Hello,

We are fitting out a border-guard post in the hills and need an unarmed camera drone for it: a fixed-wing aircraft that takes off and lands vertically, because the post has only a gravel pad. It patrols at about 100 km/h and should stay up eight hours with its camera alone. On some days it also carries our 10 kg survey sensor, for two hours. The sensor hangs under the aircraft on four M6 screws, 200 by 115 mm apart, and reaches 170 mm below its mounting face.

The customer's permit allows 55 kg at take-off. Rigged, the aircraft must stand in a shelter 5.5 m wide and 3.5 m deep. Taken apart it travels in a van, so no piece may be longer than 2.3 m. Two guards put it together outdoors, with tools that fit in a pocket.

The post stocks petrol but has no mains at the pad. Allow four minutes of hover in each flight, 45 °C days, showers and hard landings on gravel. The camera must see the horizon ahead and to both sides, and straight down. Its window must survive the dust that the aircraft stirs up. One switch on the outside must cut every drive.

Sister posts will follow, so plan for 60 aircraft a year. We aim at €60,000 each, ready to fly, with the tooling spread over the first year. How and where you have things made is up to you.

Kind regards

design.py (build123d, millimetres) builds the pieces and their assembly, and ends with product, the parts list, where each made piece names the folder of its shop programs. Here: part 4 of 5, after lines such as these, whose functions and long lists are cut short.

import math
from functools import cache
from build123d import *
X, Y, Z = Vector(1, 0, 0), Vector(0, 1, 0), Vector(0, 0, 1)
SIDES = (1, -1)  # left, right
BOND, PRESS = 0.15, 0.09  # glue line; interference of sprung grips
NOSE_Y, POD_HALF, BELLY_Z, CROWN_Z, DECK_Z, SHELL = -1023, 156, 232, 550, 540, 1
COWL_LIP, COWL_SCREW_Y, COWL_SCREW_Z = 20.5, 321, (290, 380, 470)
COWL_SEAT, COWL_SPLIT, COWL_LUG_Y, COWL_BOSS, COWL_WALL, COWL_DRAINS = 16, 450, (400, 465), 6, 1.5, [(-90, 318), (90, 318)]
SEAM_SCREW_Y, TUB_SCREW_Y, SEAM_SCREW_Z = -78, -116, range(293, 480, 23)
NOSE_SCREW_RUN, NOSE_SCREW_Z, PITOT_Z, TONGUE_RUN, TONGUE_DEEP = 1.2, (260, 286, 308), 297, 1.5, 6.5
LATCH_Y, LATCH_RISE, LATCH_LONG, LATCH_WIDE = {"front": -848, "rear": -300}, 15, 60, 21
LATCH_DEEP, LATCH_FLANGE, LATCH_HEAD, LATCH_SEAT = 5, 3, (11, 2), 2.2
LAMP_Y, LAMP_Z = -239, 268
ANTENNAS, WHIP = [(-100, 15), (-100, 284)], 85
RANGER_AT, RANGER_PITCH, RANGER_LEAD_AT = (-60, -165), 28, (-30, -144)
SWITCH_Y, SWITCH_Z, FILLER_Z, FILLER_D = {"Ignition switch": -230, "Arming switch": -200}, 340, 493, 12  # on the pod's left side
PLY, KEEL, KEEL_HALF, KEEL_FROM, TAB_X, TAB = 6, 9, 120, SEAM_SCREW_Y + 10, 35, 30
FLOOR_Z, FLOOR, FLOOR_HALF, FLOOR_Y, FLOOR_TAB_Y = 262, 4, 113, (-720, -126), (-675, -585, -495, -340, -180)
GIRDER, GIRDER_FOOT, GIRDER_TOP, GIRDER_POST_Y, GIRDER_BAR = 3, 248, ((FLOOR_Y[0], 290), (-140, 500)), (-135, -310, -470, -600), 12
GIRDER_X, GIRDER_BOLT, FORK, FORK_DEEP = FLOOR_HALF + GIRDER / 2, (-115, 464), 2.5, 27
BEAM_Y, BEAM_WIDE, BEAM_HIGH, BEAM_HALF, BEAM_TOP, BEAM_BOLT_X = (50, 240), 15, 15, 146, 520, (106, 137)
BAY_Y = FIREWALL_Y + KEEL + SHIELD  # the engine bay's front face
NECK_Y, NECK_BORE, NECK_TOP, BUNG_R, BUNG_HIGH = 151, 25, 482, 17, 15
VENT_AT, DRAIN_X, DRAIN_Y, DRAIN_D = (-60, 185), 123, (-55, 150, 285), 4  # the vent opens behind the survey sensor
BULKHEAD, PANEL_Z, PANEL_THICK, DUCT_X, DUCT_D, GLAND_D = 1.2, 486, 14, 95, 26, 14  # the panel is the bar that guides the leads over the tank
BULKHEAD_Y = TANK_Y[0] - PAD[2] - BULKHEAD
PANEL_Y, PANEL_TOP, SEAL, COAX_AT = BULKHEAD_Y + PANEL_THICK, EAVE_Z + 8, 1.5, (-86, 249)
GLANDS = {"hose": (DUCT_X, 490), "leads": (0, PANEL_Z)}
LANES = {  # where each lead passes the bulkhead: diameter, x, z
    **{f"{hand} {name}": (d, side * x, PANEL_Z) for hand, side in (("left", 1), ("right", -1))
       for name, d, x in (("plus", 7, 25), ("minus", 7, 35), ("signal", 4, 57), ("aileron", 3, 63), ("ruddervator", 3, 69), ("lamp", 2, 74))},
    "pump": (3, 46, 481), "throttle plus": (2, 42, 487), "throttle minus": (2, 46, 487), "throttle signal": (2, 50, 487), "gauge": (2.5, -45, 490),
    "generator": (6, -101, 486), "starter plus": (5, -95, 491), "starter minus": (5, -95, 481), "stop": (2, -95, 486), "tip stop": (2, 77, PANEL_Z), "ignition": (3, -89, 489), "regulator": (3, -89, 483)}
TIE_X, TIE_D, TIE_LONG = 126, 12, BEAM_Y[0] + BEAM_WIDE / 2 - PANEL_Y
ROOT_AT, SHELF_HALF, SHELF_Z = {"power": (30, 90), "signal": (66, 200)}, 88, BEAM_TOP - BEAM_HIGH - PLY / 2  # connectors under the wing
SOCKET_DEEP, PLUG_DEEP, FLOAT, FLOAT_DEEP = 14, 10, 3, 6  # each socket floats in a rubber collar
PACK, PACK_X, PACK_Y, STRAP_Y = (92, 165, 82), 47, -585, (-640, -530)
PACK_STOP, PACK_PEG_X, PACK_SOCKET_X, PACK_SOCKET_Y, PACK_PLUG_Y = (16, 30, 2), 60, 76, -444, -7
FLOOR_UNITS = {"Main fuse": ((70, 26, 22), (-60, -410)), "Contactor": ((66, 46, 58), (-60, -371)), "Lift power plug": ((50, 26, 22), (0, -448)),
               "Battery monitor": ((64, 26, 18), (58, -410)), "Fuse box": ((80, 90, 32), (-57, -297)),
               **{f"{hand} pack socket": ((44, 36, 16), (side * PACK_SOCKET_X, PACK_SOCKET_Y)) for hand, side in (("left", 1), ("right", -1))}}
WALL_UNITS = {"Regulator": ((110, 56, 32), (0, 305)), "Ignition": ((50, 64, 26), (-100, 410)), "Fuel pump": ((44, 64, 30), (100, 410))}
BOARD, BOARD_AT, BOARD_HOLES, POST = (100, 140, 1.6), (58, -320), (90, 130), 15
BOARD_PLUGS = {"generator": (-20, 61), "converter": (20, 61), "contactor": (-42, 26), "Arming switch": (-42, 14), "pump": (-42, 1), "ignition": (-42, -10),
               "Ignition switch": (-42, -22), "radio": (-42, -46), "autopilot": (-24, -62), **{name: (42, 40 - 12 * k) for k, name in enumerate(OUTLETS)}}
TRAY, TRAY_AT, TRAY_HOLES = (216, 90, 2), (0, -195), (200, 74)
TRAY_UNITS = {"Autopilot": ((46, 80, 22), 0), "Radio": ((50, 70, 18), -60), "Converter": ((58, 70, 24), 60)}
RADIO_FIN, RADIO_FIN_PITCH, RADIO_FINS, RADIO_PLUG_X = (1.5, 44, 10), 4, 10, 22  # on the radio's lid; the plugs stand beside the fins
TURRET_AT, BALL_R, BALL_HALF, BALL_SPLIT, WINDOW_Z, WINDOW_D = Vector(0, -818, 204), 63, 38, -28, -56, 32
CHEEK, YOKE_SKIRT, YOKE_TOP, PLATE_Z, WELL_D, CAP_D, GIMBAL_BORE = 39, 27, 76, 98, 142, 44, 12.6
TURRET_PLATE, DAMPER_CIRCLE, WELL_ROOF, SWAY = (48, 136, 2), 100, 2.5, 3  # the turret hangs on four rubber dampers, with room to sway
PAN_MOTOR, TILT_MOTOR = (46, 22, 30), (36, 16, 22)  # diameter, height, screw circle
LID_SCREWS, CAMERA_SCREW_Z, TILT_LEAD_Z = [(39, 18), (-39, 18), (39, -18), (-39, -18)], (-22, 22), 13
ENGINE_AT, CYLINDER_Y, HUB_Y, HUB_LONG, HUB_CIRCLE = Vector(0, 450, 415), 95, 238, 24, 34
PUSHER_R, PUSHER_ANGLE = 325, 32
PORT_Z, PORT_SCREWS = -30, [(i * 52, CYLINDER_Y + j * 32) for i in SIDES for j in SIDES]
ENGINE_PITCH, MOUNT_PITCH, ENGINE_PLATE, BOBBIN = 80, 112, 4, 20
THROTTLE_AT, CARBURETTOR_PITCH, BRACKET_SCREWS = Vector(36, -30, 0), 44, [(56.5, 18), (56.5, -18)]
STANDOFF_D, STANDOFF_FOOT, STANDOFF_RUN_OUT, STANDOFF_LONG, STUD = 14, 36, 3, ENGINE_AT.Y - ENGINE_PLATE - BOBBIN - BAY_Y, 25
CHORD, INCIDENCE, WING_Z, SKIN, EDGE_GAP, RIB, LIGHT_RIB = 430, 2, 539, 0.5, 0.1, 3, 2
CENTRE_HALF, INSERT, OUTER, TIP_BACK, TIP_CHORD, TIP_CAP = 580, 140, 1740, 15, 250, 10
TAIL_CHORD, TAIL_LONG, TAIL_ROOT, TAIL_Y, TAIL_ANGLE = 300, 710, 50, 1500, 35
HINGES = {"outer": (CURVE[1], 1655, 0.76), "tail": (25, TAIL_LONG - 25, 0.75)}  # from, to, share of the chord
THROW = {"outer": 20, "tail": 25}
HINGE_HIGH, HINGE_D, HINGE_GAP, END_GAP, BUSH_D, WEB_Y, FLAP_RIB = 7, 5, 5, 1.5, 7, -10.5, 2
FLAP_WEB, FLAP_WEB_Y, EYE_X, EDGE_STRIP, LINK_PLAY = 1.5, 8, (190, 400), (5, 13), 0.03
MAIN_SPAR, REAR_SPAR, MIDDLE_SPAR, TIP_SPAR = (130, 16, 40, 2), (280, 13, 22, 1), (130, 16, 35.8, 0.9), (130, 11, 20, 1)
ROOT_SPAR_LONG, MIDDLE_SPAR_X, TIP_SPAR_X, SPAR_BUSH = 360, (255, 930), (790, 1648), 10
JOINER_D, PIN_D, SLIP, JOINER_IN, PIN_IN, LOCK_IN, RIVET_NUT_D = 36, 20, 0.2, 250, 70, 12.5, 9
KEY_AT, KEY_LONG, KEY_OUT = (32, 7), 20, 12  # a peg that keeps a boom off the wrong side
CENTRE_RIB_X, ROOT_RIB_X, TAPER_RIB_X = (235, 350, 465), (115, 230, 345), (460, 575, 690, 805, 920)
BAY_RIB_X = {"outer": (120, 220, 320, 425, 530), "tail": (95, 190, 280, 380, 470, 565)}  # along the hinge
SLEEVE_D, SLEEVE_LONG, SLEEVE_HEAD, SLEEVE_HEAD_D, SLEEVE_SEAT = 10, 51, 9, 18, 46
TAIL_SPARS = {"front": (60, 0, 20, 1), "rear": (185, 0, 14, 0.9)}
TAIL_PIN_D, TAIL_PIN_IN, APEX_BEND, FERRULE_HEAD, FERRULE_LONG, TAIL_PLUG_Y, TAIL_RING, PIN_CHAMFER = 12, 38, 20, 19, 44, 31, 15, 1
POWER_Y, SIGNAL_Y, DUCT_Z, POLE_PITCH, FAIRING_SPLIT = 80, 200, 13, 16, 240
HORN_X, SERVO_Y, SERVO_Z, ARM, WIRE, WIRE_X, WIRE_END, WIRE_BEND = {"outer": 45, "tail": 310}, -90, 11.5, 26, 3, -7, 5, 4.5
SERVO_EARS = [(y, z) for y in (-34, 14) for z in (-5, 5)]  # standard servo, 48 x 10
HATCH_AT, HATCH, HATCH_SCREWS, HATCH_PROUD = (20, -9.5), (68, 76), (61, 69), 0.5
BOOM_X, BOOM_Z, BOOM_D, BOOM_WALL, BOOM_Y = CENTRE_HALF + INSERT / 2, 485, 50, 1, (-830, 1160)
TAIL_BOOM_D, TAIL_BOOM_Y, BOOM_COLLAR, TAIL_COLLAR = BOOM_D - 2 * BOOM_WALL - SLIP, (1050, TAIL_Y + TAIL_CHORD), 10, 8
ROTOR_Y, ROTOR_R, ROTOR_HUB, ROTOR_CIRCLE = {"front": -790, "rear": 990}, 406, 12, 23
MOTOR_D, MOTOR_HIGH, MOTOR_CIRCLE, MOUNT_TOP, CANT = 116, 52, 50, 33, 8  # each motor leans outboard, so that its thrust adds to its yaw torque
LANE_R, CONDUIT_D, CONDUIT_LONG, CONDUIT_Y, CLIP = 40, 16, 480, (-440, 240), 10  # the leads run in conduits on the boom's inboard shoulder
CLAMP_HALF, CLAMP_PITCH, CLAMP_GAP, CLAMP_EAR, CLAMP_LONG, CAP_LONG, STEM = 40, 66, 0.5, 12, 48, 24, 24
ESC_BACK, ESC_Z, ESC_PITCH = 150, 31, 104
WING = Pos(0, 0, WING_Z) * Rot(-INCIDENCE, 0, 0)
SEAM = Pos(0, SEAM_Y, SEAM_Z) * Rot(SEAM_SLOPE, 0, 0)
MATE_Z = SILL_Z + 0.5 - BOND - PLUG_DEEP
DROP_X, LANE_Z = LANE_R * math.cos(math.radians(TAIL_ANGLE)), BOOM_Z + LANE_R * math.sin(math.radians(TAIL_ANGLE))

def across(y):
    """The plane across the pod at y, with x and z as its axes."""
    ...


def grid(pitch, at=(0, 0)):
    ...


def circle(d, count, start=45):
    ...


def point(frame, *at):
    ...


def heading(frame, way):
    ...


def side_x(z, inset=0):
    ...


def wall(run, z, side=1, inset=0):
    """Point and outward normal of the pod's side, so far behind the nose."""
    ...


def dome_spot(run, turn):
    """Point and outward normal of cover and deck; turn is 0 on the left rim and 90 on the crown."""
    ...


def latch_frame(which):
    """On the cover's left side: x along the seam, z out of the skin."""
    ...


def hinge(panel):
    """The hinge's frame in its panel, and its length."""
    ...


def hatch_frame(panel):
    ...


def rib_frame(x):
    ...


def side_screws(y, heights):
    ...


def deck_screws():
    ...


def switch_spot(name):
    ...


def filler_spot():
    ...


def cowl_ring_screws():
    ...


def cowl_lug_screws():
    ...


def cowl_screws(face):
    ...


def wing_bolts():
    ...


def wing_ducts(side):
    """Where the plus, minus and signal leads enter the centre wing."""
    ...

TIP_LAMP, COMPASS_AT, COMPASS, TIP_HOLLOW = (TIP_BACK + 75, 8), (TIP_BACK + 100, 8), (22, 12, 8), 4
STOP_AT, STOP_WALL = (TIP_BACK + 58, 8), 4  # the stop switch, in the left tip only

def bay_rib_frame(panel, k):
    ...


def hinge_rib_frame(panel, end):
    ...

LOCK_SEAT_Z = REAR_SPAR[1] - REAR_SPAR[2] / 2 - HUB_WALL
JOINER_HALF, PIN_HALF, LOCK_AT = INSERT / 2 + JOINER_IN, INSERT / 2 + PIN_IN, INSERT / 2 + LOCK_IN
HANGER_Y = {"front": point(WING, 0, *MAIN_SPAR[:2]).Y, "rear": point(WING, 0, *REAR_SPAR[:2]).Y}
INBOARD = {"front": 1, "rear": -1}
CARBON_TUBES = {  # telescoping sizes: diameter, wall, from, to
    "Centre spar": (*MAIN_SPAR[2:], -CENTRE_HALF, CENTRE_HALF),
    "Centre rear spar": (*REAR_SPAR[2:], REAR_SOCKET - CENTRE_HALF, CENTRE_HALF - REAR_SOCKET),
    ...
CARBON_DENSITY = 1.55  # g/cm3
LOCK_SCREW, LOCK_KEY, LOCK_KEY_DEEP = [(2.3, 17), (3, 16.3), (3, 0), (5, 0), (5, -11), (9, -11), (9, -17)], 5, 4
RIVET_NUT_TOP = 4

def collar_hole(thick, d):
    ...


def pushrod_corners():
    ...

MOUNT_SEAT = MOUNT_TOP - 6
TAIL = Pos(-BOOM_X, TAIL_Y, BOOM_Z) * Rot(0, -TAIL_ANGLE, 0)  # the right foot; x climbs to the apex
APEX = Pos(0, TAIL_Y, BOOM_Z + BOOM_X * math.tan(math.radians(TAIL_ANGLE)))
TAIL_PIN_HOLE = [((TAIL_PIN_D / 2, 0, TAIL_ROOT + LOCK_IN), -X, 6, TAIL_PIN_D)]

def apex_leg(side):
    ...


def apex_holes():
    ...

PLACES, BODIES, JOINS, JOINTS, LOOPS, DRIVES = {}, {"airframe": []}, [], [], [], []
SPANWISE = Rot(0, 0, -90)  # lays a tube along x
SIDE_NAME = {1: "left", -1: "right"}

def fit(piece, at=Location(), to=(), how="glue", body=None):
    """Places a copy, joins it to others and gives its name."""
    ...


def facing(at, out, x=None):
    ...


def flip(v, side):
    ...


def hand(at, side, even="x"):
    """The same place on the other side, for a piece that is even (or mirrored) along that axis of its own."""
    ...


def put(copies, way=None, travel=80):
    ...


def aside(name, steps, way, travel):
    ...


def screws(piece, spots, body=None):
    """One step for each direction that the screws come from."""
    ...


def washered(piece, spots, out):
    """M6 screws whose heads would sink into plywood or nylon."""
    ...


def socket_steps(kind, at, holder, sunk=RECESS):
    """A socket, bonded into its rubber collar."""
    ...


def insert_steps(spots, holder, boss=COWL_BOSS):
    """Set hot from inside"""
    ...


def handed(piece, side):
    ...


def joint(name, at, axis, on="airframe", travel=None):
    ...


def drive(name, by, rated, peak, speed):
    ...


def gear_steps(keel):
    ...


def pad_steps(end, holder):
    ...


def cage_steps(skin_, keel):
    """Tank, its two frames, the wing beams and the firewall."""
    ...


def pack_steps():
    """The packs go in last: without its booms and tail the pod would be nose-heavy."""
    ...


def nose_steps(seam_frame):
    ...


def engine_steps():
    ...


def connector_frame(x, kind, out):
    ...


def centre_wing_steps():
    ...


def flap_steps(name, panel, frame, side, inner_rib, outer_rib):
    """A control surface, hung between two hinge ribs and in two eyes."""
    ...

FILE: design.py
def servo_steps(name, panel, frame, side):
    """The hatch with its servo, and the pushrod to the horn: a parallelogram."""
    hatch = frame * hatch_frame(panel)
    shaft, along, up = hatch * Pos(0, 0, SERVO_Z), flip(heading(hatch, X), side), flip(heading(hatch, Z), side)
    arm, link, corners = f"{name} servo", f"{name} pushrod", pushrod_corners()
    motor = [fit("Servo", hand(shaft, side, "z")), fit("Servo shaft", hand(shaft, side, "z"), body=arm)]
    unit = put(motor) + put(fit("Servo arm", hand(shaft, side, "y"), motor[1], "press", arm), -along)  # splined
    unit += screws("Screw M3x8", [(flip(point(shaft, -1, 0, 0), side), -along)], arm)
    unit += put(fit("Servo hatch" if side > 0 else "Mirrored servo hatch", hand(hatch, side)), -up)
    unit += screws("Servo screw", [(flip(point(shaft, 13, y, z), side), -along) for y, z in SERVO_EARS])
    steps = aside(arm, unit, -up, 60) + screws("Tapping screw", [(flip(point(hatch, x, y, -HATCH_PROUD), side), -up) for x, y in grid(HATCH_SCREWS, HATCH_AT)])
    slope = math.degrees(math.atan2(HINGE_HIGH - SERVO_Z, -SERVO_Y))
    pushrod = fit("Pushrod", hand(shaft * Pos(0, 0, -ARM) * Rot(slope, 0, 0), side, "z"), body=link)
    outer, inner = ([fit("Pushrod keeper", hand(hatch * facing((1.1 * s, c.Y, c.Z), X * s), side), pushrod, "press", link) for c in corners[::3]] for s in SIDES)
    steps += aside(link, put(pushrod) + put(inner, along, 12), -along, 20) + put(outer, along, 12)
    eyes = [flip(point(hatch, 0, c.Y, c.Z), side) for c in corners[::3]]
    joint(arm, flip(shaft.position, side), along * side, travel=[-THROW[panel], THROW[panel]])
    joint(link, eyes[0], along * side, arm)
    LOOPS.append({"between": [link, name], "at": eyes[1], "axis": along * side})
    drive(arm, motor, 2, 4, 350)
    return steps


def closing_steps(name, panel, frame, side, skins, at, ribs):
    """Hinge web, skins, hatch frame and servo; ribs ends with the hinge bay's, from the root outward."""
    axis, up = frame * hinge(panel)[0], flip(heading(frame, Z), side)
    eyes = [f"Hinge eye-{len(PLACES['Hinge eye']) - k}" for k in range(len(EYE_X))]
    web = fit("Wing web" if panel == "outer" else "Tail web", hand(axis * across(WEB_Y).location, side, "z"), [*ribs[-1 - len(BAY_RIB_X[panel]):-1], *eyes])
    lower = fit(f"{skins} lower skin", at, [web, *ribs])
    rim = fit("Hatch frame", hand(frame * hatch_frame(panel) * Pos(*HATCH_AT, SKIN + 0.05), side), lower)
    steps = put(web, flip(heading(axis, Z), side)) + aside(f"{name} hatch frame", put(lower) + put(rim, up), -up, 80)
    return steps + put(fit(f"{skins} upper skin", at, [lower, web, *ribs]), up) + servo_steps(name, panel, frame, side)


def outer_wing_steps(side):
    frame, out, name, skins = WING * Pos(CENTRE_HALF + INSERT, 0, 0), X * side, f"{SIDE_NAME[side]} aileron", SIDE_NAME[side].title()
    main, rear, middle, outer = (fit(piece, hand(frame * Pos(0, *spar[:2]) * SPANWISE, side)) for piece, spar in
                                 (("Root spar", MAIN_SPAR), ("Root rear spar", REAR_SPAR), ("Middle spar", MIDDLE_SPAR), ("Tip spar", TIP_SPAR)))
    JOINS.append([middle, main, "glue"])
    root = fit(handed("Root rib", side), hand(frame, side), [main, rear])
    steps = put(root) + put([main, rear], out) + socket_steps("signal", hand(frame * connector_frame(0, "signal", -1), side), root) + put(middle, out, 150)
    bushes = [fit("Spar bush", hand(frame * Pos(0, *MAIN_SPAR[:2]) * rib_frame(x), side, "z"), [middle, outer]) for x in (MIDDLE_SPAR_X[1] - SPAR_BUSH / 2, TIP_SPAR_X[0] + SPAR_BUSH / 2)]
    steps += aside(outer.lower(), put(outer) + put(bushes[0], -out, 160) + put(bushes[1], -out), out, 180)
    rows = [*(("Wing rib", rib_frame(x), [main, rear]) for x in ROOT_RIB_X), *((f"Taper rib {k}", rib_frame(x), middle) for k, x in enumerate(TAPER_RIB_X, 1)),
            ("Inner hinge rib", hinge_rib_frame("outer", 0), outer), *((f"Tip rib {k + 1}", bay_rib_frame("outer", k), outer) for k in range(len(BAY_RIB_X["outer"]))),
            ("Outer hinge rib", hinge_rib_frame("outer", 1), outer)]
    ribs = [fit(piece, hand(frame * place, side, "z"), spars) for piece, place, spars in rows]
    steps += [step for rib, (_, place, _) in zip(ribs[:-1], rows) for step in put(rib, out, round(OUTER - place.position.X))]
    steps += flap_steps(name, "outer", frame, side, ribs[-2 - len(BAY_RIB_X["outer"])], ribs[-1])
    steps += put(ribs[-1], flip(heading(frame * hinge("outer")[0], X), side), 30)
    steps += closing_steps(name, "outer", frame, side, skins, hand(frame, side), [root, *ribs])
    tip = fit(f"{skins} wing tip", hand(frame, side), [f"{skins} upper skin-1", f"{skins} lower skin-1"])
    compass = fit("Compass", hand(frame * facing((OUTER + TIP_HOLLOW, *COMPASS_AT), -X, Y), side), tip)
    unit = put(tip) + put(compass, -out)
    if side > 0:
        stop = frame * facing((OUTER + TIP_CAP - STOP_WALL + SHELL, *STOP_AT), X, Y)
        unit += put(fit("Stop switch", stop), -out, 40) + put(fit("Switch nut", stop * Pos(0, 0, STOP_WALL - SHELL)), out)
    return steps + aside(tip.lower(), unit, out, 80) + put(fit("Lamp", hand(frame * facing((OUTER + TIP_CAP, *TIP_LAMP), X), side), tip), out)


def clamp_steps(foot, boom):
    """Clocked in a jig, and drawn shut on friction paste."""
    cap, down = fit("Boom cap", foot * facing((0, 0, 0), Y, X), boom, "clamp"), heading(foot, -Z)
    return put(cap, down, 60) + screws("Clamp screw", [(point(foot, s * CLAMP_PITCH / 2, 0, -CLAMP_EAR), down) for s in SIDES])


def motor_foot(side, end):
    return Pos(side * BOOM_X, ROTOR_Y[end], BOOM_Z) * Rot(0, side * CANT, 0)


def lift_steps(side, end, boom):
    name, turn, foot = f"{end} {SIDE_NAME[side]} rotor", -side * INBOARD[end], motor_foot(side, end)
    base, top, up = foot * Pos(0, 0, MOUNT_TOP), foot * Pos(0, 0, MOUNT_TOP + MOTOR_HIGH) * Rot(0, 0, 90), heading(foot, Z)
    seat = Pos(side * BOOM_X, ROTOR_Y[end] + INBOARD[end] * ESC_BACK, BOOM_Z)
    steps = put(fit("Controller cradle", seat, boom), Z, 20) + put(fit("Lift controller", seat * Pos(0, 0, ESC_Z)), Z, 20)
    steps += screws("Tapping screw", [(point(seat, u, v, ESC_Z + 2), Z) for u, v in grid((26, ESC_PITCH))])
    motor = [fit("Lift stator", base), fit("Lift bell", base, body=name)]
    unit = put(fit("Motor mount", foot * Plane.XZ.location, boom, "clamp")) + put(motor, up)
    unit += screws("Screw M4x12", [(point(foot, u, v, MOUNT_SEAT), -up) for u, v in circle(MOTOR_CIRCLE, 4)])
    steps += aside(name, unit, up, 60) + clamp_steps(foot, boom)
    steps += put(fit("Anticlockwise rotor" if turn > 0 else "Clockwise rotor", top * Pos(0, 0, ROTOR_HUB / 2), body=name), up)
    steps += put(fit("Rotor plate", top * Pos(0, 0, ROTOR_HUB + 1.5), body=name), up)
    joint(name, top.position, up * turn)
    drive(name, motor, 6, 9.5, 4400 * 6)
    return steps + screws("Screw M4x20", [(point(top, u, v, ROTOR_HUB + 3), up) for u, v in circle(ROTOR_CIRCLE, 4)], name)


def on_boom(side, y):
    """On a boom's axis: z aft, x toward the leads' lane and the tail panel."""
    return facing((side * BOOM_X, y, BOOM_Z), Y, flip(heading(TAIL, X), -side))


def boom_steps(side):
    frame, boom, steps = WING * Pos(side * BOOM_X, 0, 0), fit("Lift boom", Pos(side * BOOM_X, 0, BOOM_Z)), []
    front = fit("Front fairing", frame)
    for end, fairing, piece, spar in (("front", front, "Joiner", MAIN_SPAR), ("rear", fit("Rear fairing", frame, front), "Twist pin", REAR_SPAR)):
        fitting = fit(f"{end.title()} hanger", Pos(side * BOOM_X, HANGER_Y[end], BOOM_Z) * Plane.XZ.location, boom, "clamp")
        steps += put(fairing, Y if steps else None) + put(fitting, -Z) + put(fit(piece, frame * Pos(0, *spar[:2]) * SPANWISE, [fitting, fairing]), X, 450)
    pin = f"Twist pin-{len(PLACES['Twist pin'])}"
    steps += put([fit("Rivet nut", frame * Pos(s * LOCK_AT, *REAR_SPAR[:2]), pin, "crimp") for s in SIDES], heading(frame, -Z), 30)
    steps += put(fit("Key peg", frame * facing((side * (INSERT / 2 + KEY_OUT), *KEY_AT), X * -side), front), X * side)
    steps += put([fit(f"{kind.title()} plug", WING * connector_frame(side * CENTRE_HALF, kind, side), front) for kind in ROOT_AT], X * -side)
    steps += put(fit("Signal plug", WING * connector_frame(side * (CENTRE_HALF + INSERT), "signal", -side), front), X * side)
    steps += put(boom, -Z) + put(fit("Boom nose", facing((side * BOOM_X, BOOM_Y[0], BOOM_Z), -Y), boom), -Y)
    for end, y in HANGER_Y.items():
        steps += clamp_steps(Pos(side * BOOM_X, y, BOOM_Z), boom) + lift_steps(side, end, boom)
    for y in CONDUIT_Y:
        conduit = fit("Conduit", Pos(side * (BOOM_X - DROP_X), y, LANE_Z))
        clips = [fit("Conduit clip", on_boom(side, y + run), [boom, conduit]) for run in (80, CONDUIT_LONG - 80)]
        steps += aside(conduit.lower(), put(conduit) + put(clips[0], -Y, 100) + put(clips[1], Y, 100), X * -side, 30)
    at = on_boom(side, BOOM_Y[1])
    flange = fit("Boom collar", at * Pos(0, 0, -BOOM_COLLAR / 2), boom)
    return steps + put(flange, Y) + socket_steps("signal", at * Pos(LANE_R, 0, 0) * Rot(0, 0, 90), flange)


def tail_panel_steps(frame, side):
    """A flat panel with a socket in each end of both spars; side is 1 on the right."""
    name, up = f"{SIDE_NAME[-side]} ruddervator", flip(heading(frame, X), side)
    spars = [fit(piece, hand(frame * Pos(0, *spar[:2]) * SPANWISE, side)) for piece, spar in zip(("Tail spar", "Tail rear spar"), TAIL_SPARS.values())]
    inner, outer = (fit("Tail hinge rib", hand(frame * hinge_rib_frame("tail", end), side, "z"), spars) for end in (0, 1))
    ribs, ends = [fit("Tail rib", hand(frame * bay_rib_frame("tail", k), side, "z"), spars) for k in range(len(BAY_RIB_X["tail"]))], []
    steps = put(inner) + put(spars, up) + [step for rib in ribs for step in put(rib, up, TAIL_LONG)] + flap_steps(name, "tail", frame, side, inner, outer) + put(outer, up)
    for x, way in ((0, 1), (TAIL_LONG, -1)):
        ferrule = fit("Tail ferrule", hand(frame * facing((x, *TAIL_SPARS["front"][:2]), X * way, Z), side, "y"), spars[0])
        ends.append(fit("Tail end rib", hand(frame * rib_frame(x + way * RIB / 2), side, "z"), [ferrule, spars[1]]))
        steps += put(ferrule, up * -way) + put(ends[-1], up * -way)
    steps += socket_steps("signal", hand(frame * facing((0, TAIL_PLUG_Y, 0), -X, Y), side), ends[0], 0.5)
    return steps + closing_steps(name, "tail", frame, side, "Tail", frame if side > 0 else hand(frame * Pos(TAIL_LONG, 0, 0), side), [*ends, inner, *ribs, outer])


def tail_boom_steps(frame, side):
    boom, at, up = fit("Tail boom", Pos(-side * BOOM_X, 0, BOOM_Z)), on_boom(-side, BOOM_Y[1]), flip(heading(frame, X), side)
    flange, mouth = fit("Tail collar", at * Pos(0, 0, TAIL_COLLAR / 2), boom), at * Pos(LANE_R, 0, 0) * Rot(0, 0, 90)
    seats = [on_boom(-side, TAIL_Y + y) for y, *_ in TAIL_SPARS.values()]
    rings, rubber = [fit("Tail ring", seat, boom) for seat in seats], fit("Signal collar", mouth * Pos(0, 0, TAIL_COLLAR / 2), flange)
    steps = put(boom) + put(flange, -Y, 150) + put(rubber, -Y, 30) + put(fit("Signal plug", mouth, rubber), -Y, 30) + put(rings[0], Y, TAIL_CHORD) + put(rings[1], Y, TAIL_CHORD)
    steps += put([fit("Tail pin", seat * facing((0, 0, 0), X, Y), held) for seat, held in zip(seats, rings)], up)
    foot = fit("Tail foot", hand(TAIL, side, "z"), [boom, *rings])
    steps += put(foot, up) + put(fit("Signal plug", hand(frame * facing((0, TAIL_PLUG_Y, 0), -X, Y), side), foot), up)
    return steps + put(fit("Tail cone", on_boom(-side, TAIL_BOOM_Y[1]), boom), Y)


def tail_steps():
    """It packs flat as five parts: the panels slide onto the apex and the tail booms onto the panels, each locked by one screw."""
    frame, joiners = TAIL * Pos(TAIL_ROOT, 0, 0), [fit("Apex joiner", APEX * Pos(0, y, 0)) for y, *_ in TAIL_SPARS.values()]
    half, (y, _, d, _) = fit("Apex fairing", APEX, joiners), TAIL_SPARS["front"]
    steps = put(half) + put(joiners, -apex_leg(-1), 100) + put(fit("Mirrored apex fairing", APEX, [half, *joiners]), apex_leg(1), 100)
    for side in SIDES:
        down, under = apex_leg(-side), flip(heading(frame, -Z), side)
        upper, lower = (fit("Lock screw", hand(frame * Pos(x, y, -d / 2), side)) for x in (TAIL_LONG - LOCK_IN, LOCK_IN))
        steps += aside(f"{SIDE_NAME[-side]} tail panel", tail_panel_steps(frame, side), down, 80) + put(upper, under, 28)
        steps += aside(f"{SIDE_NAME[-side]} tail boom", tail_boom_steps(frame, side), down, 80) + put(lower, under, 28)
    return steps


def lock_steps(x):
    return put([fit("Lock screw", WING * Pos(side * x, REAR_SPAR[0], LOCK_SEAT_Z)) for side in SIDES], heading(WING, -Z), 30)

def all_steps():
    skin_ = fit("Middle skin")
    keel, seam_frame = fit("Keel", Pos(0, 0, BELLY_Z + SHELL + KEEL / 2), skin_), fit("Seam frame")
    steps = put(skin_) + put(keel, Z, 300) + put(fit("Skin grommet", Pos(*VENT_AT, BELLY_Z + SHELL / 2), skin_, "press"), -Z)  # buttoned in
    steps += gear_steps(keel) + aside("tank cage", cage_steps(skin_, keel), Z, 320)
    at, out = filler_spot()
    steps += put(fit("Filler valve", facing(at, out)), out) + put(fit("Filler nut", facing(at - out * SHELL, -out)), -out, 30)
    bulkhead_ = put(seam_frame) + pad_steps("front", seam_frame) + put(fit("Lead seal", across(BULKHEAD_Y - SEAL / 2).location, seam_frame), -Y)
    bulkhead_ += put(fit("Skin grommet", facing((COAX_AT[0], BULKHEAD_Y + BULKHEAD / 2, COAX_AT[1]), Y), seam_frame, "press"), -Y)
    steps += aside("bulkhead", bulkhead_, -Y, 80) + screws("Tapping screw", side_screws(SEAM_SCREW_Y, SEAM_SCREW_Z))
    steps += washered("Screw M6x25", [(side * TIE_X, BULKHEAD_Y, PANEL_Z) for side in SIDES], -Y)
    steps += aside("nose", nose_steps(seam_frame), -Y, 80) + screws("Tapping screw", side_screws(TUB_SCREW_Y, SEAM_SCREW_Z))
    for side in SIDES:
        inner, outer = ((side * (GIRDER_X + way * (GIRDER / 2 + BOND + FORK)), *GIRDER_BOLT) for way in (-1, 1))
        steps += screws("Screw M5x20", [(inner, X * -side)]) + put(fit("Nut M5", facing(outer, X * side)), X * side, 15)
    steps += put(fit("Deck arch", to=seam_frame), Z) + put(fit("Deck", to="Nose tub-1"), Z) + screws("Tapping screw", deck_screws())
    lip, cowling = fit("Cowl ring"), fit("Cowling")
    steps += aside("cowl ring", put(lip) + insert_steps(cowl_ring_screws(), lip), Y, 160) + screws("Tapping screw", side_screws(COWL_SCREW_Y, COWL_SCREW_Z)) + engine_steps()
    stern = put(cowling) + insert_steps(cowl_lug_screws(), cowling) + put(fit("Air scoop", to=cowling), Y)
    steps += [{"group": "cowling", "steps": stern}, {"put": ["@cowling"], "path": [Y * (COWL_SEAT + 2), Z * 120]}] + screws("Screw M3x6", cowl_screws(1))
    steps += put(fit("Lower cowling"), -Z, 230) + screws("Screw M3x6", cowl_screws(-1))
    cover, tongue, tip, latches = fit("Nose cover", SEAM), fit("Cover tongue"), [dome_spot(TONGUE_RUN, 90)], []
    lid = put(cover) + aside("tongue", put(tongue) + insert_steps(tip, tongue, TONGUE_DEEP), Y, 40) + screws("Screw M3x6", tip)
    for which in LATCH_Y:
        for side in SIDES:
            frame = hand(latch_frame(which).location, side)
            lid += put(fit(f"{which.title()} latch {SIDE_NAME[side]}", to=cover), X * -side, 30)
            latches += put(fit("Latch stud", frame * Pos(0, 0, -LATCH_SEAT)), heading(frame, Z), 25)

    # In the field. Joiners, spars, plugs and sockets were bonded while mated, so each joint lines up again.
    steps += aside("centre wing", centre_wing_steps(), Z, 120) + screws("Screw M6x60", [((x, y, BEAM_TOP + SLEEVE_SEAT), Z) for x, y in wing_bolts()])
    for side in SIDES:
        steps += aside(f"{SIDE_NAME[side]} boom", boom_steps(side), X * side, JOINER_IN + 40)
    steps += lock_steps(BOOM_X - LOCK_AT) + aside("tail", tail_steps(), Y, 420)
    steps += put([fit("Lock screw", on_boom(side, BOOM_Y[1]) * facing((-LANE_R, 0, TAIL_COLLAR), -Z)) for side in SIDES], Y, 30)
    for side in SIDES:
        steps += aside(f"{SIDE_NAME[side]} wing", outer_wing_steps(side), X * side, JOINER_IN + 40)
    return steps + lock_steps(BOOM_X + LOCK_AT) + pack_steps() + aside("cover", lid, Z, 250) + latches


# ---------------------------------------------------------------- harness

RED, BLACK, SIGNAL, HOSE = "red rubber", "black rubber", "grey rubber", "yellow rubber"


def lead(d, finish, corners, body="airframe"):
    """A cable along straights, bent round each corner at over three diameters."""
    corners = [Vector(c) for c in corners]
    ways = [(b - a).normalized() for a, b in zip(corners, corners[1:])]
    through = [[body, corners[0], ways[0]]]
    for corner, before, after in zip(corners[1:], ways, ways[1:]):
        back = 3.3 * d * math.tan(math.radians(before.get_angle(after)) / 2)
        through += [[body, corner - before * back, before], [body, corner + after * back, after]]
    return {"d": d, "finish": finish, "through": [*through, [body, corners[-1], ways[-1]]]}


def over(start, end, z):
    """Corners of a lead that rises from one terminal and drops onto another."""
    return [start, (*start[:2], z), (*end[:2], z), end]


def terminal(name, pole=0):
    return BOARD_AT[0] + BOARD_PLUGS[name][0], BOARD_AT[1] + BOARD_PLUGS[name][1] + pole, FLOOR_Z + POST + BOARD[2]


def lid_of(name, u=0, v=0):
    if name in TRAY_UNITS:
        size, x = TRAY_UNITS[name]
        return x + u, TRAY_AT[1] + v, FLOOR_Z + POST + TRAY[2] + size[2]
    size, at = FLOOR_UNITS[name]
    return at[0] + u, at[1] + v, FLOOR_Z + size[2]


def aft(lane, finish, start, *corners, rise=400):
    """A lead from the nose, through its hole in the bulkhead's seal; None in a corner stands for the lane's own x or z."""
    d, x, z = LANES[lane]
    return lead(d, finish, [start, (*start[:2], rise), (x, -150, z), *((x if u is None else u, y, z if v is None else v) for u, y, v in corners)])


def forward(start, end, x, z):
    """Corners of a lead that passes beside the packs."""
    return [start, (*start[:2], z), (x, start[1] - 25, z), (x, PACK_Y - PACK[1] / 2 - 25, z), (*end[:2], z), end]


def lift_cables():
    pack, cables = PACK_Y + PACK[1] / 2, []
    for side, name in SIDE_NAME.items():
        for pole, finish, u in (("plus", RED, -11), ("minus", BLACK, 11)):
            x, y, z = lid_of(f"{name} pack socket", u, PACK_PLUG_Y)
            cables.append(lead(8, finish, [(x, pack, 325), (x, y, 325), (x, y, z + PLUG_DEEP)]))
            y = ROOT_AT["power"][1] + math.copysign(POLE_PITCH / 2, u)
            cables.append(aft(f"{name} {pole}", finish, lid_of("Fuse box", 14 + side * (13 + u / 2), 10), (None, y - 13, None), (None, y, MATE_Z - SOCKET_DEEP)))
        monitor = lid_of("Battery monitor", 5 * side, 8)
        cables.append(lead(4, SIGNAL, [(side * 30, pack, 339), (side * 30, pack + 15, 339), (*monitor[:2], 339), monitor]))  # cell taps and thermistor
    hops = [(RED, lid_of("right pack socket", -11, 11), lid_of("Main fuse", 25), 314), (RED, lid_of("Main fuse", -25), lid_of("Contactor", 22, -7), 350),
            (RED, lid_of("Contactor", -22, -7), lid_of("Fuse box", -25, -25), 350), (BLACK, lid_of("right pack socket", 11, 11), lid_of("Lift power plug", -13), 314),
            (RED, lid_of("Lift power plug", 13), lid_of("left pack socket", -11, 11), 314), (BLACK, lid_of("left pack socket", 11, 11), lid_of("Battery monitor", -23, 6), 310),
            (BLACK, lid_of("Battery monitor", 23, 6), lid_of("Fuse box", 25, -35), 330)]
    cables += [lead(8, finish, over(*hop)) for finish, *hop in hops]
    return cables + [lead(5, RED, over(lid_of("Contactor", 22, 4), lid_of("Fuse box", 0, -25), 340))]  # the unswitched bus


def nose_cables():
    roof, gimbal = TURRET_AT.Z + PLATE_Z + TURRET_PLATE[2], TURRET_AT.Y + 46
    lugs = {name: at - out * 18 for name in SWITCH_Y for at, out in [switch_spot(name)]}
    cables = [
        lead(3, BLACK, over(terminal("contactor"), lid_of("Contactor", 0, 16), 362)),
        lead(4, RED, over(lid_of("Fuse box", 30, 35), lid_of("Converter", -18, -25), 330)),
        lead(6, RED, over(terminal("converter"), lid_of("Converter", 18, -20), 335)),
        lead(3, RED, over(terminal("autopilot"), lid_of("Autopilot", 20, -34), 318)),
        lead(3, RED, over(terminal("radio"), lid_of("Radio", RADIO_PLUG_X, -20), 312)),
        lead(2.5, SIGNAL, over(lid_of("Battery monitor", -12, 9), lid_of("Autopilot", 19, -24), 352)),
        lead(3, SIGNAL, over(lid_of("Radio", RADIO_PLUG_X), lid_of("Autopilot", -15), 315)),
        lead(3, SIGNAL, [*over(lid_of("Autopilot", -15, 30), (*RANGER_LEAD_AT, 246), 318), (*RANGER_AT, 246), (*RANGER_AT, BELLY_Z)]),
        lead(2, RED, [*over(terminal("status lamp"), (-102, LAMP_Y - 40, 290), 372), (-124, LAMP_Y, 290), (-124, LAMP_Y, LAMP_Z), (12 - side_x(LAMP_Z), LAMP_Y, LAMP_Z)]),
        lead(3, RED, forward(terminal("turret"), (14, gimbal + 8, roof + 12), 109, 340)),
        lead(3, SIGNAL, forward(lid_of("Radio", -10, -28), (-14, gimbal + 8, roof + 12), -109, 336)),
        lead(3, SIGNAL, over((5, gimbal - 6, roof + 12), (0, TURRET_AT.Y, roof + 2), 342)),
        lead(2.5, BLACK, over((0, gimbal - 4, roof + 12), (0, TURRET_AT.Y + 18, roof - TURRET_PLATE[2]), 333)),
        lead(3, SIGNAL, forward(lid_of("Autopilot", -15, -32), (-12, TURRET_AT.Y - 40, roof + 14), -109, 340)),
        lead(3, SIGNAL, [*forward(lid_of("Autopilot", -5, -32), (-5, -940, PITOT_Z), -109, 344), (-5, wall(0, PITOT_Z)[0].Y + 32, PITOT_Z)]),
        lead(2.5, SIGNAL, [TURRET_AT + c for c in ((-2, 0, 80), (-2, 0, 68), (-54, 0, 68), (-54, 0, 0), (-17, 0, 0))], "pan"),
        lead(2.5, BLACK, [TURRET_AT + c for c in ((2, 0, 80), (2, 0, 68), (54, 0, 68), (54, 0, TILT_LEAD_Z), (CHEEK, 0, TILT_LEAD_Z))], "pan"),
    ]
    cables[-2]["through"][-1][0] = "tilt"
    for name, lug in lugs.items():
        start = terminal(name)
        cables.append(lead(3, RED, [start, (*start[:2], lug.Z + 3), lug + (-35, 0, 3), lug + Z * 3]))
    # The stop switch's pair reaches the converter from the wing, and goes on to the regulator
    start, (d, x, z), y = lid_of("Converter", 15, 30), LANES["stop"], ROOT_AT["signal"][1]
    cables.append(lead(d, RED, [start, (*start[:2], 337), (x, -135, 337), (x, -135, z), *to_regulator("stop", 362, 324, 318)]))
    cables.append(aft("tip stop", RED, lid_of("Converter", 10, 20), (None, y - 13, None), (None, y, MATE_Z - SOCKET_DEEP)))
    for (x, y), lane in zip(ANTENNAS, (COAX_AT[0] - 1.5, COAX_AT[0] + 1.5)):
        cables.append(lead(2.5, BLACK, [*over(lid_of("Radio", lane + 70, 28), (lane, -114, COAX_AT[1]), 310), (lane, y, COAX_AT[1]), (x + 3, y, COAX_AT[1])]))
    for side, name in SIDE_NAME.items():
        y = ROOT_AT["signal"][1]
        for what in ("signal", "aileron", "ruddervator", "lamp"):
            finish, start = (SIGNAL, lid_of("Autopilot", 8 * side, 30)) if what == "signal" else (RED, terminal(f"{name} {what}"))
            cables.append(aft(f"{name} {what}", finish, start, (None, y - 13, None), (None, y, MATE_Z - SOCKET_DEEP), rise=325 if side < 0 and what != "signal" else 370))
    return cables


def to_regulator(lane, back, y, level):
    """From the firewall's duct down behind the ignition, to the regulator's end."""
    _, x, z = LANES[lane]
    return [(x, back, z), (x, back, 372), (x, y, level), (-WALL_UNITS["Regulator"][0][0] / 2, y, level)]


def engine_cables():
    crank, plugs, (hose_x, hose_z), port = ENGINE_AT.Z, ENGINE_AT.Y + CYLINDER_Y, GLANDS["hose"], NECK_TOP + 11
    at, out = filler_spot()

    def gland(u, v):
        return [(None, 205, None), (u, 280, PANEL_Z + v)]

    return [
        aft("generator", RED, terminal("generator"), *to_regulator("generator", 362, 334, 285), rise=365),
        aft("starter plus", RED, lid_of("Fuse box", -32, 25), *to_regulator("starter plus", 368, 334, 297)),
        aft("starter minus", BLACK, lid_of("Fuse box", -32, 37), *to_regulator("starter minus", 352, 318, 326)),
        aft("regulator", SIGNAL, lid_of("Autopilot", -18, 18), *to_regulator("regulator", 362, 334, 326)),
        aft("ignition", RED, terminal("ignition"), (None, 324, None), (-80, 324, 442), rise=385),
        aft("pump", RED, terminal("pump"), *gland(0, -2), (0, 345, PANEL_Z - 2), (75, 345, PANEL_Z + 2), (85, 326, 465), (85, 326, 442), rise=385),
        *(aft(lane, finish, start, *gland(u, 1.2), (u, y, PANEL_Z + 1.2), (100, y, PANEL_Z), (100, y, crank), (THROTTLE_AT.X + 43, y, crank))
          for lane, finish, start, u, y in (("throttle plus", RED, terminal("throttle", -2), -2.2, 412), ("throttle minus", BLACK, terminal("throttle", 2), 0, 408),
                                            ("throttle signal", SIGNAL, lid_of("Autopilot", 18, 18), 2.2, 404))),
        aft("gauge", SIGNAL, lid_of("Autopilot", 0, 22), (None, NECK_Y - 28, None), (-12, NECK_Y - 12, None)),
        lead(6, HOSE, [at - out * 22, (BUNG_R, NECK_Y, port)]),
        lead(5, HOSE, [(-BUNG_R, NECK_Y, port), (-141, NECK_Y, port + 6), (-141, NECK_Y, 253), (*VENT_AT, 253), (*VENT_AT, BELLY_Z - 4)]),  # vent: above the fuel, then overboard
        lead(5, HOSE, [(12, NECK_Y + 12, port), (42, 222, port + 2), (hose_x, 230, hose_z), (hose_x, 331, hose_z), (hose_x, 331, 442)]),
        lead(5, HOSE, [(100, BAY_Y + 30, 384), (100, 365, 384), (0, 420, 375), (0, 420, crank - 16)]),
        *(lead(4.5, BLACK, [(x, 622, crank + 34), (x, 608, crank + 34), (x, 592, crank + 50), (x, BAY_Y + 12, crank + 50), (x, BAY_Y + 12, 333)]) for x in (-6, 0, 6)),  # starter-generator phases
        lead(3, SIGNAL, [(-18, 606, crank + 28), (-18, 606, crank + 50), (-18, 400, crank + 50), (-80, 360, 432), (-80, BAY_Y + 26, 432)]),  # crank sensor
        lead(5, BLACK, [(-110, BAY_Y + 26, 395), (-110, 380, 395), (-82, 490, 365), (-92, 515, 350), (-157, plugs, 368), (-157, plugs, crank - 18)]),
        lead(5, BLACK, [(-83, BAY_Y + 26, 388), (-83, 378, 388), (-83, 378, 335), (82, 400, 335), (82, 490, 365), (92, 515, 350), (157, plugs, 368), (157, plugs, crank - 18)]),
    ]


def wing_cables(side):
    def wing(x, y, z=DUCT_Z):
        return point(WING, x, y, z)

    def into_lane(y, u, v):
        """From the plug down through the fairing's floor to its place (u, v) in the conduit's line."""
        return [wing(plug, y, DUCT_Z + u), wing(lane_x + u, y, DUCT_Z + u), (lane_x + u, y, LANE_Z + v)]

    def tail(x, y, z):
        return flip(point(TAIL, x, y, z), -1)

    routes, outer, plug, lane_x = [], CENTRE_HALF + INSERT, CENTRE_HALF + PLUG_DEEP, BOOM_X - DROP_X
    for (x, y), pole, finish in zip(wing_ducts(1), (-1, 1), (RED, BLACK)):
        routes.append((7, finish, [(x, y, MATE_Z + PLUG_DEEP), wing(x, y), wing(CENTRE_HALF - SOCKET_DEEP, POWER_Y + pole * POLE_PITCH / 2)]))
    for (end, y), conduit in zip(ROTOR_Y.items(), CONDUIT_Y):
        way, level = -INBOARD[end], BOOM_Z + ESC_Z + 8
        mouth, face = conduit + CONDUIT_LONG * (way > 0), y - way * (ESC_BACK + 46)
        for u, v, start, d, finish in ((-3, -2, POWER_Y + 3 * way, 5, RED), (3, -2, POWER_Y + 3 * way, 5, BLACK), (0, 3.5, SIGNAL_Y + 4 * way, 2.5, SIGNAL)):
            routes.append((d, finish, [*into_lane(start, u, v), (lane_x + u, mouth + way * 12, LANE_Z + v), (BOOM_X + u, face - way * 15, level + v), (BOOM_X + u, face, level + v)]))
        for lane, d, finish in ((0, 4, BLACK), (6, 4, BLACK), (12, 4, BLACK), (-5, 2.5, SIGNAL)):  # motor phases and Hall sensor
            at = point(motor_foot(1, end), lane - 6, -way * math.sqrt((MOTOR_D / 2 - 4) ** 2 - (lane - 6) ** 2), MOUNT_TOP + 9)
            routes.append((d, finish, [(at.X, y - way * (ESC_BACK - 46), at.Z), at]))
    servo = WING * Pos(outer, 0, 0) * hatch_frame("outer")
    stern = TAIL * Pos(TAIL_ROOT, 0, 0) * hatch_frame("tail")
    (x, y), foot, bay = ROOT_AT["signal"], TAIL_ROOT - 2 * PLUG_DEEP, TAIL_ROOT + HINGES["tail"][0] + HORN_X["tail"] - 16
    for k, finish in ((1.3, SIGNAL), (-1.3, RED)):  # signals and supplies, side by side
        routes += [(2.5, finish, corners) for corners in (
            [wing(plug, SIGNAL_Y + 8 + k), wing(outer - PLUG_DEEP, SIGNAL_Y + 8 + k)],
            [wing(outer + SOCKET_DEEP, SIGNAL_Y - 4 + k), wing(outer + 100, 174 + k), wing(outer + 950, 174 + k), point(servo, -70, k - 24, 17), point(servo, 6, k - 24, 17)],
            [*into_lane(SIGNAL_Y, 2.1 * k, 3.5), (lane_x + 2.1 * k, BOOM_Y[1] - SOCKET_DEEP, LANE_Z + 3.5)],
            [tail(LANE_R, BOOM_Y[1] + PLUG_DEEP - TAIL_Y, k), tail(foot, BOOM_Y[1] + 60 - TAIL_Y, k), tail(foot, TAIL_PLUG_Y, k), tail(TAIL_ROOT - PLUG_DEEP, TAIL_PLUG_Y, k)],
            [tail(TAIL_ROOT + SOCKET_DEEP, TAIL_PLUG_Y + k, 0), tail(bay - k, TAIL_PLUG_Y + k, 0), tail(bay - k, 50, 14), tail(bay - k, 70, 14),
             flip(point(stern, -16 - k, -20 + k, SERVO_Z + 4), -1), flip(point(stern, 6, -20 + k, SERVO_Z + 4), -1)])]
        routes.append((4, finish, [(x, y + 1.6 * k, MATE_Z + PLUG_DEEP), wing(x, y + 1.6 * k), wing(CENTRE_HALF - SOCKET_DEEP, SIGNAL_Y + 1.6 * k)]))
    for k, finish, (y, z), end in ((-1, RED, TIP_LAMP, TIP_CAP - 12), (1, SIGNAL, COMPASS_AT, TIP_HOLLOW - COMPASS[2])):
        routes.append((2, finish, [wing(outer + SOCKET_DEEP, SIGNAL_Y - 9 + k), wing(outer + 100, 167 + k), wing(outer + 1000, 167 + k, 19), wing(outer + 1170, 167 + k, 19), wing(outer + 1450, 167 + k, 11), wing(outer + 1670, 167 + k, 9),
                                   wing(outer + 1720, y, z), wing(outer + OUTER + end, y, z)]))
    if side > 0:  # the stop switch's pair, which rides in the signal bundle as far as the outer panel
        y, z = STOP_AT
        routes.append((2, RED, [wing(outer + SOCKET_DEEP, SIGNAL_Y - 10, 16), wing(outer + 100, 164, 15), wing(outer + 1000, 164, 20), wing(outer + 1170, 164, 20), wing(outer + 1450, 164, 12), wing(outer + 1670, 164, 10),
                                wing(outer + 1715, y, z), wing(outer + OUTER - 11, y, z)]))
    return [lead(d, finish, [flip(Vector(c), side) for c in corners]) for d, finish, corners in routes]


# ---------------------------------------------------------------- pieces

GREY, DARK, ANODISED = "#a9afb8 paint", "#1c1d1f paint", "black anodised"
ALLOY, HARD_ALLOY = "aluminium 6061-T6", "aluminium 7075-T6"


def made(material, finish, *names):
    return {name: {"folder": name.lower().replace(" ", "_"), "material": material, "finish": finish} for name in names}


def bought(what, finish, grams, threads=()):
    return {"bought": what, "finish": finish, "grams": grams} | ({"threads": threads} if threads else {})


def thread(d, starts, way, long, male=False, pitch=None):
    return [{"male": male, "d": d, "pitch": pitch or {3: 0.5, 4: 0.7, 5: 0.8, 6: 1}[d], "from": Vector(at), "to": Vector(at) + way * long} for at in starts]


def carbon_tube(d, wall_, start, end):
    grams = math.pi * (d - wall_) * wall_ * (end - start) * CARBON_DENSITY / 1000
    return bought(f"roll-wrapped carbon fibre tube {d:g} x {d - 2 * wall_:g}, {end - start:g} long", DARK, round(grams)) | {"material": "carbon fibre"}


def gimbal_motor(name, size, what, grams):
    return {f"{name} stator": bought(what, ANODISED, 0.6 * grams, thread(3, circle(size[2], 4), Z, 5)),
            f"{name} rotor": bought(what, ANODISED, 0.4 * grams, thread(3, [(*at, size[1]) for at in circle(size[2], 4)], -Z, 5))}


ENGINE = "petrol engine, two-stroke opposed twin 110 cc 8 kW, with crank sensor and 600 W starter-generator"
CARBURETTOR = "diaphragm carburettor 18 mm with air filter"
LIFT_MOTOR = "brushless outrunner motor 116 mm, 120 rpm/V, 44 V 5 kW, two sealed bearings, Hall parking sensor"
SERVO = "servo 12 V 4 N m, steel gears 300:1, magnetic encoder, sealed"
FASTENERS = {"Screw M3x6": ("ISO7380", 3, 6), "Screw M3x8": ("ISO7380", 3, 8), "Screw M3x10": ("ISO7380", 3, 10),
             "Screw M4x8": ("ISO4762", 4, 8), "Screw M4x12": ("ISO4762", 4, 12), "Screw M4x14": ("ISO4762", 4, 14), "Screw M4x20": ("ISO4762", 4, 20),
             "Screw M5x20": ("ISO7380", 5, 20), "Clamp screw": ("ISO4762", 5, 20), "Screw M5x35": ("ISO4762", 5, 35),
             "Screw M6x12": ("ISO7380", 6, 12), "Screw M6x20": ("ISO7380", 6, 20), "Screw M6x25": ("ISO7380", 6, 25), "Screw M6x60": ("ISO4762", 6, 60),
             "Tapping screw": ("TAPPING", 2.2, 6.5), "Servo screw": ("TAPPING", 2.2, 9.5)}
PIECES = {
    **made("PC", GREY, "Nose tub", "Nose cover", "Middle skin", *(f"{panel} {face} skin" for panel in ("Centre", "Left", "Right", "Tail", "Aileron", "Ruddervator") for face in ("upper", "lower"))),
    **made("PA12", GREY, "Cowling", "Lower cowling", "Deck", "Air scoop", "Left wing tip", "Right wing tip", "Front fairing", "Rear fairing", "Tail foot",
           "Apex fairing", "Mirrored apex fairing", "Servo hatch", "Mirrored servo hatch"),
    **made("PA12", "#3a3b3d plastic", "Turret frame", "Turret base", "Turret yoke", "Cheek cap", "Camera ball", "Ball lid"),
    **made("PA12", "black plastic", *(f"{end} {piece} {side}" for end in ("Front", "Rear") for piece in ("latch", "keeper") for side in SIDE_NAME.values()),
           "Deck arch", "Seam frame", "Cowl ring", "Nose block", "Cover tongue", "Hatch frame", "Throttle bracket", "Controller cradle", "Boom nose",
           "Tail cone", "Conduit clip", "Plug plate", "Pack stop", "Hinge eye"),
    **made("plywood", "plywood", "Front nose frame", "Middle nose frame", "Rear nose frame", "Equipment floor", "Keel", "Tank frame", "Firewall", "Longeron", "Wing rib",
           "Nose girder", "Inner hinge rib", "Outer hinge rib", "Tail hinge rib", "Wing web", "Tail web", "Socket shelf", "Tail rib", "Tail end rib",
           *(f"{kind} rib {k}" for kind in ("Taper", "Tip") for k in range(1, 6))),
    **made("spruce", "spruce", "Aileron edge strip", "Ruddervator edge strip"),
    **made("PC", "black plastic", *(f"Aileron rib {k}" for k in (1, 2, 3, 4)), "Ruddervator rib", "Aileron web", "Ruddervator web"),
    **made(ALLOY, "aluminium", "Wing beam", "Avionics tray", "Engine standoff", "Wing sleeve", "Beam strap", "Tilt axle", "Tilt pilot", "Skid plug", "Aileron horn", "Ruddervator horn", "Pusher plate", "Rotor plate",
           "Nose tie", "Turret plate", "Spar bush", "Tail ferrule", "Tail pin", "Apex joiner"),
    **made(HARD_ALLOY, "aluminium", "Twist pin", "Aileron rod", "Ruddervator rod"),
    **made(ALLOY, DARK, "Skid"),
    **made(HARD_ALLOY, ANODISED, "End rib", "Mirrored end rib", "Root rib", "Mirrored root rib", "Saddle rib", "Saddle arm"),
    **made(ALLOY, ANODISED, "Front hanger", "Rear hanger", "Boom cap", "Motor mount", "Engine plate", "Boom collar", "Tail collar", "Tail ring"),
    **made(HARD_ALLOY, GREY, "Leg"),
    **made("stainless steel 304", "stainless steel", "Fire shield"),
    **made("alloy steel 42CrMo4", "zinc steel", "Lock screw"),
    **made("stainless spring steel 301", "stainless steel", "Pushrod"),
    **made("PA6", "white plastic", "Hinge bush"),
    **made("HDPE", "white plastic", "Fuel tank"),
    **made("foam", "black foam", "Tank pad"),
    **made("rubber NBR", "black rubber", "Power collar", "Signal collar", "Lead seal"),
    **made("FR4", "green plastic", "Distribution board"),
    **{name: carbon_tube(*size) for name, size in CARBON_TUBES.items()},
    "Engine": bought(ENGINE, DARK, 2600, thread(6, [(u, 0, v) for u, v in grid((ENGINE_PITCH, ENGINE_PITCH))], Y, 10) + thread(4, [(*at, PORT_Z) for at in PORT_SCREWS], Z, 10)
                     + thread(4, [(0, 0, side * CARBURETTOR_PITCH / 2) for side in SIDES], Y, 11)),
    "Crankshaft": bought(ENGINE, "blackened steel", 950, thread(5, [(u, HUB_Y, v) for u, v in circle(HUB_CIRCLE, 6, PUSHER_ANGLE)], -Y, 11)),
    "Carburettor": bought(CARBURETTOR, "aluminium", 150),
    "Throttle shaft": bought(CARBURETTOR, "brass", 10),
    "Silencer": bought("silencer for a 110 cc twin", DARK, 380),
    "Throttle coupler": bought("servo coupler, 25-tooth spline to 6 mm D shaft", "aluminium", 4),
    "Engine damper": bought("rubber bobbin mount 22 x 20, M6 male-female", "black rubber", 26, thread(6, [(0, 0, 0)], -Z, 10, True) + thread(6, [(0, 0, BOBBIN)], -Z, 9)),
    "Pusher propeller": bought("carbon pusher propeller 25.5 x 18, three blades", DARK, 330),
    "Lift stator": bought(LIFT_MOTOR, ANODISED, 590, thread(4, circle(MOTOR_CIRCLE, 4), Z, 8)),
    "Lift bell": bought(LIFT_MOTOR, ANODISED, 380, thread(4, [(*at, MOTOR_HIGH) for at in circle(ROTOR_CIRCLE, 4)], -Z, 8)),
    "Anticlockwise rotor": bought("carbon propeller 32 x 11, anticlockwise", DARK, 125),
    "Clockwise rotor": bought("carbon propeller 32 x 11, clockwise", DARK, 125),
    "Lift controller": bought("brushless speed controller 60 V 120 A", ANODISED, 190),
    "Servo": bought(SERVO, ANODISED, 72),
    "Servo shaft": bought(SERVO, "steel", 3, thread(3, [(0.5, 0, 0)], X, 8)),
    "Servo arm": bought("servo arm 26 mm, 25-tooth spline", "aluminium", 2),
    "Pushrod keeper": bought("toothed push-on retainer for 3 mm rod", "blackened steel", 0.1) | {"material": "spring steel"},
    **gimbal_motor("Pan", PAN_MOTOR, "hollow-shaft gimbal motor 46 mm 12 V 10 W with bearings and absolute encoder", 110),
    **gimbal_motor("Tilt", TILT_MOTOR, "hollow-shaft gimbal motor 36 mm 12 V 5 W with bearings and absolute encoder", 55),
    "Slip ring": bought("capsule slip ring 12.4 mm, 12 ways 2 A", "black plastic", 12),
    "Axle grommet": bought("sleeve grommet for a 6 mm hole", "black rubber", 0.3) | {"material": "rubber"},
    "Camera": bought("zoom camera block 12 V 4 W", "black plastic", 150, thread(3, [(-17, 0, z) for z in CAMERA_SCREW_Z], X, 6)),
    "Window": bought(f"optical window {WINDOW_D} x 2", "clear", 5) | {"material": "glass"},
    "Bearing inner ring": {"bought": "BEARING 6800"},
    "Bearing outer ring": {"bought": "BEARING 6800"},
    "Gimbal controller": bought("two-axis gimbal controller 12 V 2 A", "black plastic", 25),
    "Satellite receiver": bought("GNSS receiver 5 V", "black plastic", 35),
    "Compass": bought("potted three-axis magnetometer 5 V, CAN bus", "black plastic", 5),
    "Air data probe": bought("pitot probe with airspeed sensor 5 V", "aluminium", 20),
    "Rangefinder": bought("laser rangefinder 5 V", "black plastic", 80, thread(3, [(side * RANGER_PITCH / 2, 0, 0) for side in SIDES], Z, 8)),
    "Autopilot": bought("autopilot 5 V 2.5 W with inertial unit and barometer", "orange plastic", 80),
    "Radio": bought("telemetry and video radio 12 V 15 W, finned, with its own fan", "aluminium", 150),
    "Converter": bought("DC converter 36-60 V to 12 V 25 A, with inhibit input", "aluminium", 170),
    "Battery monitor": bought("battery monitor and balancer for 12 cells: 500 A shunt, two thermistor inputs, CAN bus", "black plastic", 75),
    "Lift pack": bought("lithium polymer battery 22.2 V 22 Ah 25C with protection and thermistor", "#2d3a55 plastic", 2550),
    "Pack strap": bought("hook-and-loop webbing strap 20 x 600", "black fabric", 14) | {"material": "fabric"},
    "Main fuse": bought("slow fuse 300 A 58 V in its holder", "black plastic", 70),
    "Fuse box": bought("covered fuse box 58 V with minus bar and split bus: 2 x 150 A, 60 A and 10 A", "black plastic", 240),
    "Pack socket": bought("keyed, shrouded two-pole battery socket 250 A, 500 A for seconds", "black plastic", 36),
    "Pack plug": bought("keyed, shrouded two-pole battery plug 250 A, 500 A for seconds", "black plastic", 28),
    "Contactor": bought("DC contactor 500 A with precharge stage, coil 12 V", "black plastic", 400),
    "Lift power plug": bought("removable anti-spark link plug 300 A, 500 A for seconds", "red plastic", 55),
    "Regulator": bought("generator regulator 600 W, finned, with its own fan: 50 V charge and 12 V 25 A outputs, 150 A starter drive, inhibit input", "aluminium", 420),
    "Ignition": bought("twin ignition module 12 V", "aluminium", 170),
    "Fuel pump": bought("petrol pump 12 V with filter", "black plastic", 110),
    "Tank bung": bought("expanding petrol tank bung 25 mm with pickup, vent and filler ports and level sender", "black rubber", 45) | {"material": "rubber FKM"},
    "Filler valve": bought("dry-break petrol filler valve with cap, panel thread M12x1", "aluminium", 14, thread(FILLER_D, [(0, 0, 0)], -Z, 12, True, 1)),
    "Filler nut": {"bought": "ISO4035 M12x1"},
    "Tank liner": bought("NBR sponge edge trim for a 6 mm panel, 4 mm cushion, 750 long", "black rubber", 14) | {"material": "foam"},
    "Telemetry antenna": bought("stud-mount base-loaded whip antenna 85 mm", "black plastic", 25, thread(6, [(0, 0, 0)], -Z, 20, True)),
    "Video antenna": bought("stud-mount whip antenna 85 mm", "black plastic", 18, thread(6, [(0, 0, 0)], -Z, 20, True)),
    "Lamp": bought("LED signal lamp 12 V 1 W for an 8 mm hole", "white plastic", 4),
    **{name: bought("two-pole locking toggle switch 12 V 6 A", "steel", 6, thread(6, [(0, 0, -SHELL)], Z, 8, True, 0.75)) for name in (*SWITCH_Y, "Stop switch")},
    "Switch nut": {"bought": "ISO4035 M6x0.75"},
    "Power socket": bought("keyed two-pole socket in a sealed shell, 150 A, 300 A for seconds", "black plastic", 18),
    "Power plug": bought("keyed two-pole plug in a sealed shell, 150 A, 300 A for seconds", "black plastic", 18),
    "Signal socket": bought("keyed 14-way socket in a sealed shell, 5 A", "black plastic", 5),
    "Signal plug": bought("keyed 14-way plug in a sealed shell, 5 A", "black plastic", 5),
    "Post": bought("nylon hexagon spacer M3 x 15, tapped through", "white plastic", 0.4, thread(3, [(0, 0, 0)], Z, POST)),
    **{name: bought("rubber bobbin mount 10 x 15, M3 female", "black rubber", 3, thread(3, [(0, 0, 0)], Z, 5) + thread(3, [(0, 0, POST)], -Z, 5)) for name in ("Tray damper", "Turret damper")},
    "Latch stud": bought("flush panel latch stud M4 x 12, head 11 x 2 with coin slot", "blackened steel", 2.5, thread(4, [(0, 0, 0)], -Z, 12, True)) | {"material": "stainless steel"},
    "Tee nut": bought("pronged tee nut M4 x 4", "zinc steel", 1.6, thread(4, [(0, 0, 3.9)], -Z, 4.9)),  # its prongs are drawn as a press fit
    "Tee nut M6": bought("pronged tee nut M6 x 8, flange 25", "zinc steel", 6.5, thread(6, [(0, 0, 8)], -Z, 9.5)),
    "Rivet nut": bought("flush knurled rivet nut M6 for a 9 mm hole", "zinc steel", 4, thread(6, [(0, 0, RIVET_NUT_TOP)], -Z, 12.5)) | {"material": "steel", "set": True},
    "Skid spacer": bought("plain spacer 8 x 5.3 x 18", "aluminium", 1.5),
    "Duct grommet": bought("grommet for a 26 mm hole in a 9 mm wall", "black rubber", 4) | {"material": "rubber NBR"},
    "Firewall grommet": bought("grommet for a 14 mm hole in a 9 mm wall", "black rubber", 2) | {"material": "rubber NBR"},
    "Skin grommet": bought("grommet for a 14 mm hole in a 1 mm wall", "black rubber", 1) | {"material": "rubber NBR"},
    **{name: {"bought": f"{kind} {'' if kind == 'TAPPING' else 'M'}{d}x{long}", "finish": "blackened steel" if name == "Tapping screw" else "stainless steel"}
       for name, (kind, d, long) in FASTENERS.items()},
    "Nut M5": {"bought": "ISO7040 M5"},
    "Nut M6": {"bought": "ISO7040 M6"},
    "Washer M6": {"bought": "ISO7089 M6"},
    "Insert M4": {"bought": "INSERT M4x6"},
    "Insert M3": {"bought": "INSERT M3x4"},
    "Stud": {"bought": f"ROD M6x{STUD}"},
    "Key peg": {"bought": f"ISO2338 4x{KEY_LONG}"},
}
PIECES["Cowling"]["inside"] = PIECES["Air scoop"]["inside"] = "black plastic"
PIECES["Lock screw"]["threads"] = thread(6, [(0, 0, 2)], Z, LOCK_SCREW[0][1] - 2, True)
for tapped, rows in (("Boom collar", collar_hole(BOOM_COLLAR, 6)), ("Tail pin", TAIL_PIN_HOLE), ("Apex joiner", apex_holes())):
    PIECES[tapped]["threads"] = [row for at, way, d, depth in rows for row in thread(d, [at], way, depth)]
PIECES["Engine plate"]["threads"] = thread(3, [(*at, ENGINE_PLATE / 2) for at in BRACKET_SCREWS], -Z, ENGINE_PLATE)


def copies(name, piece):
    return [place * piece for place in PLACES[name]]
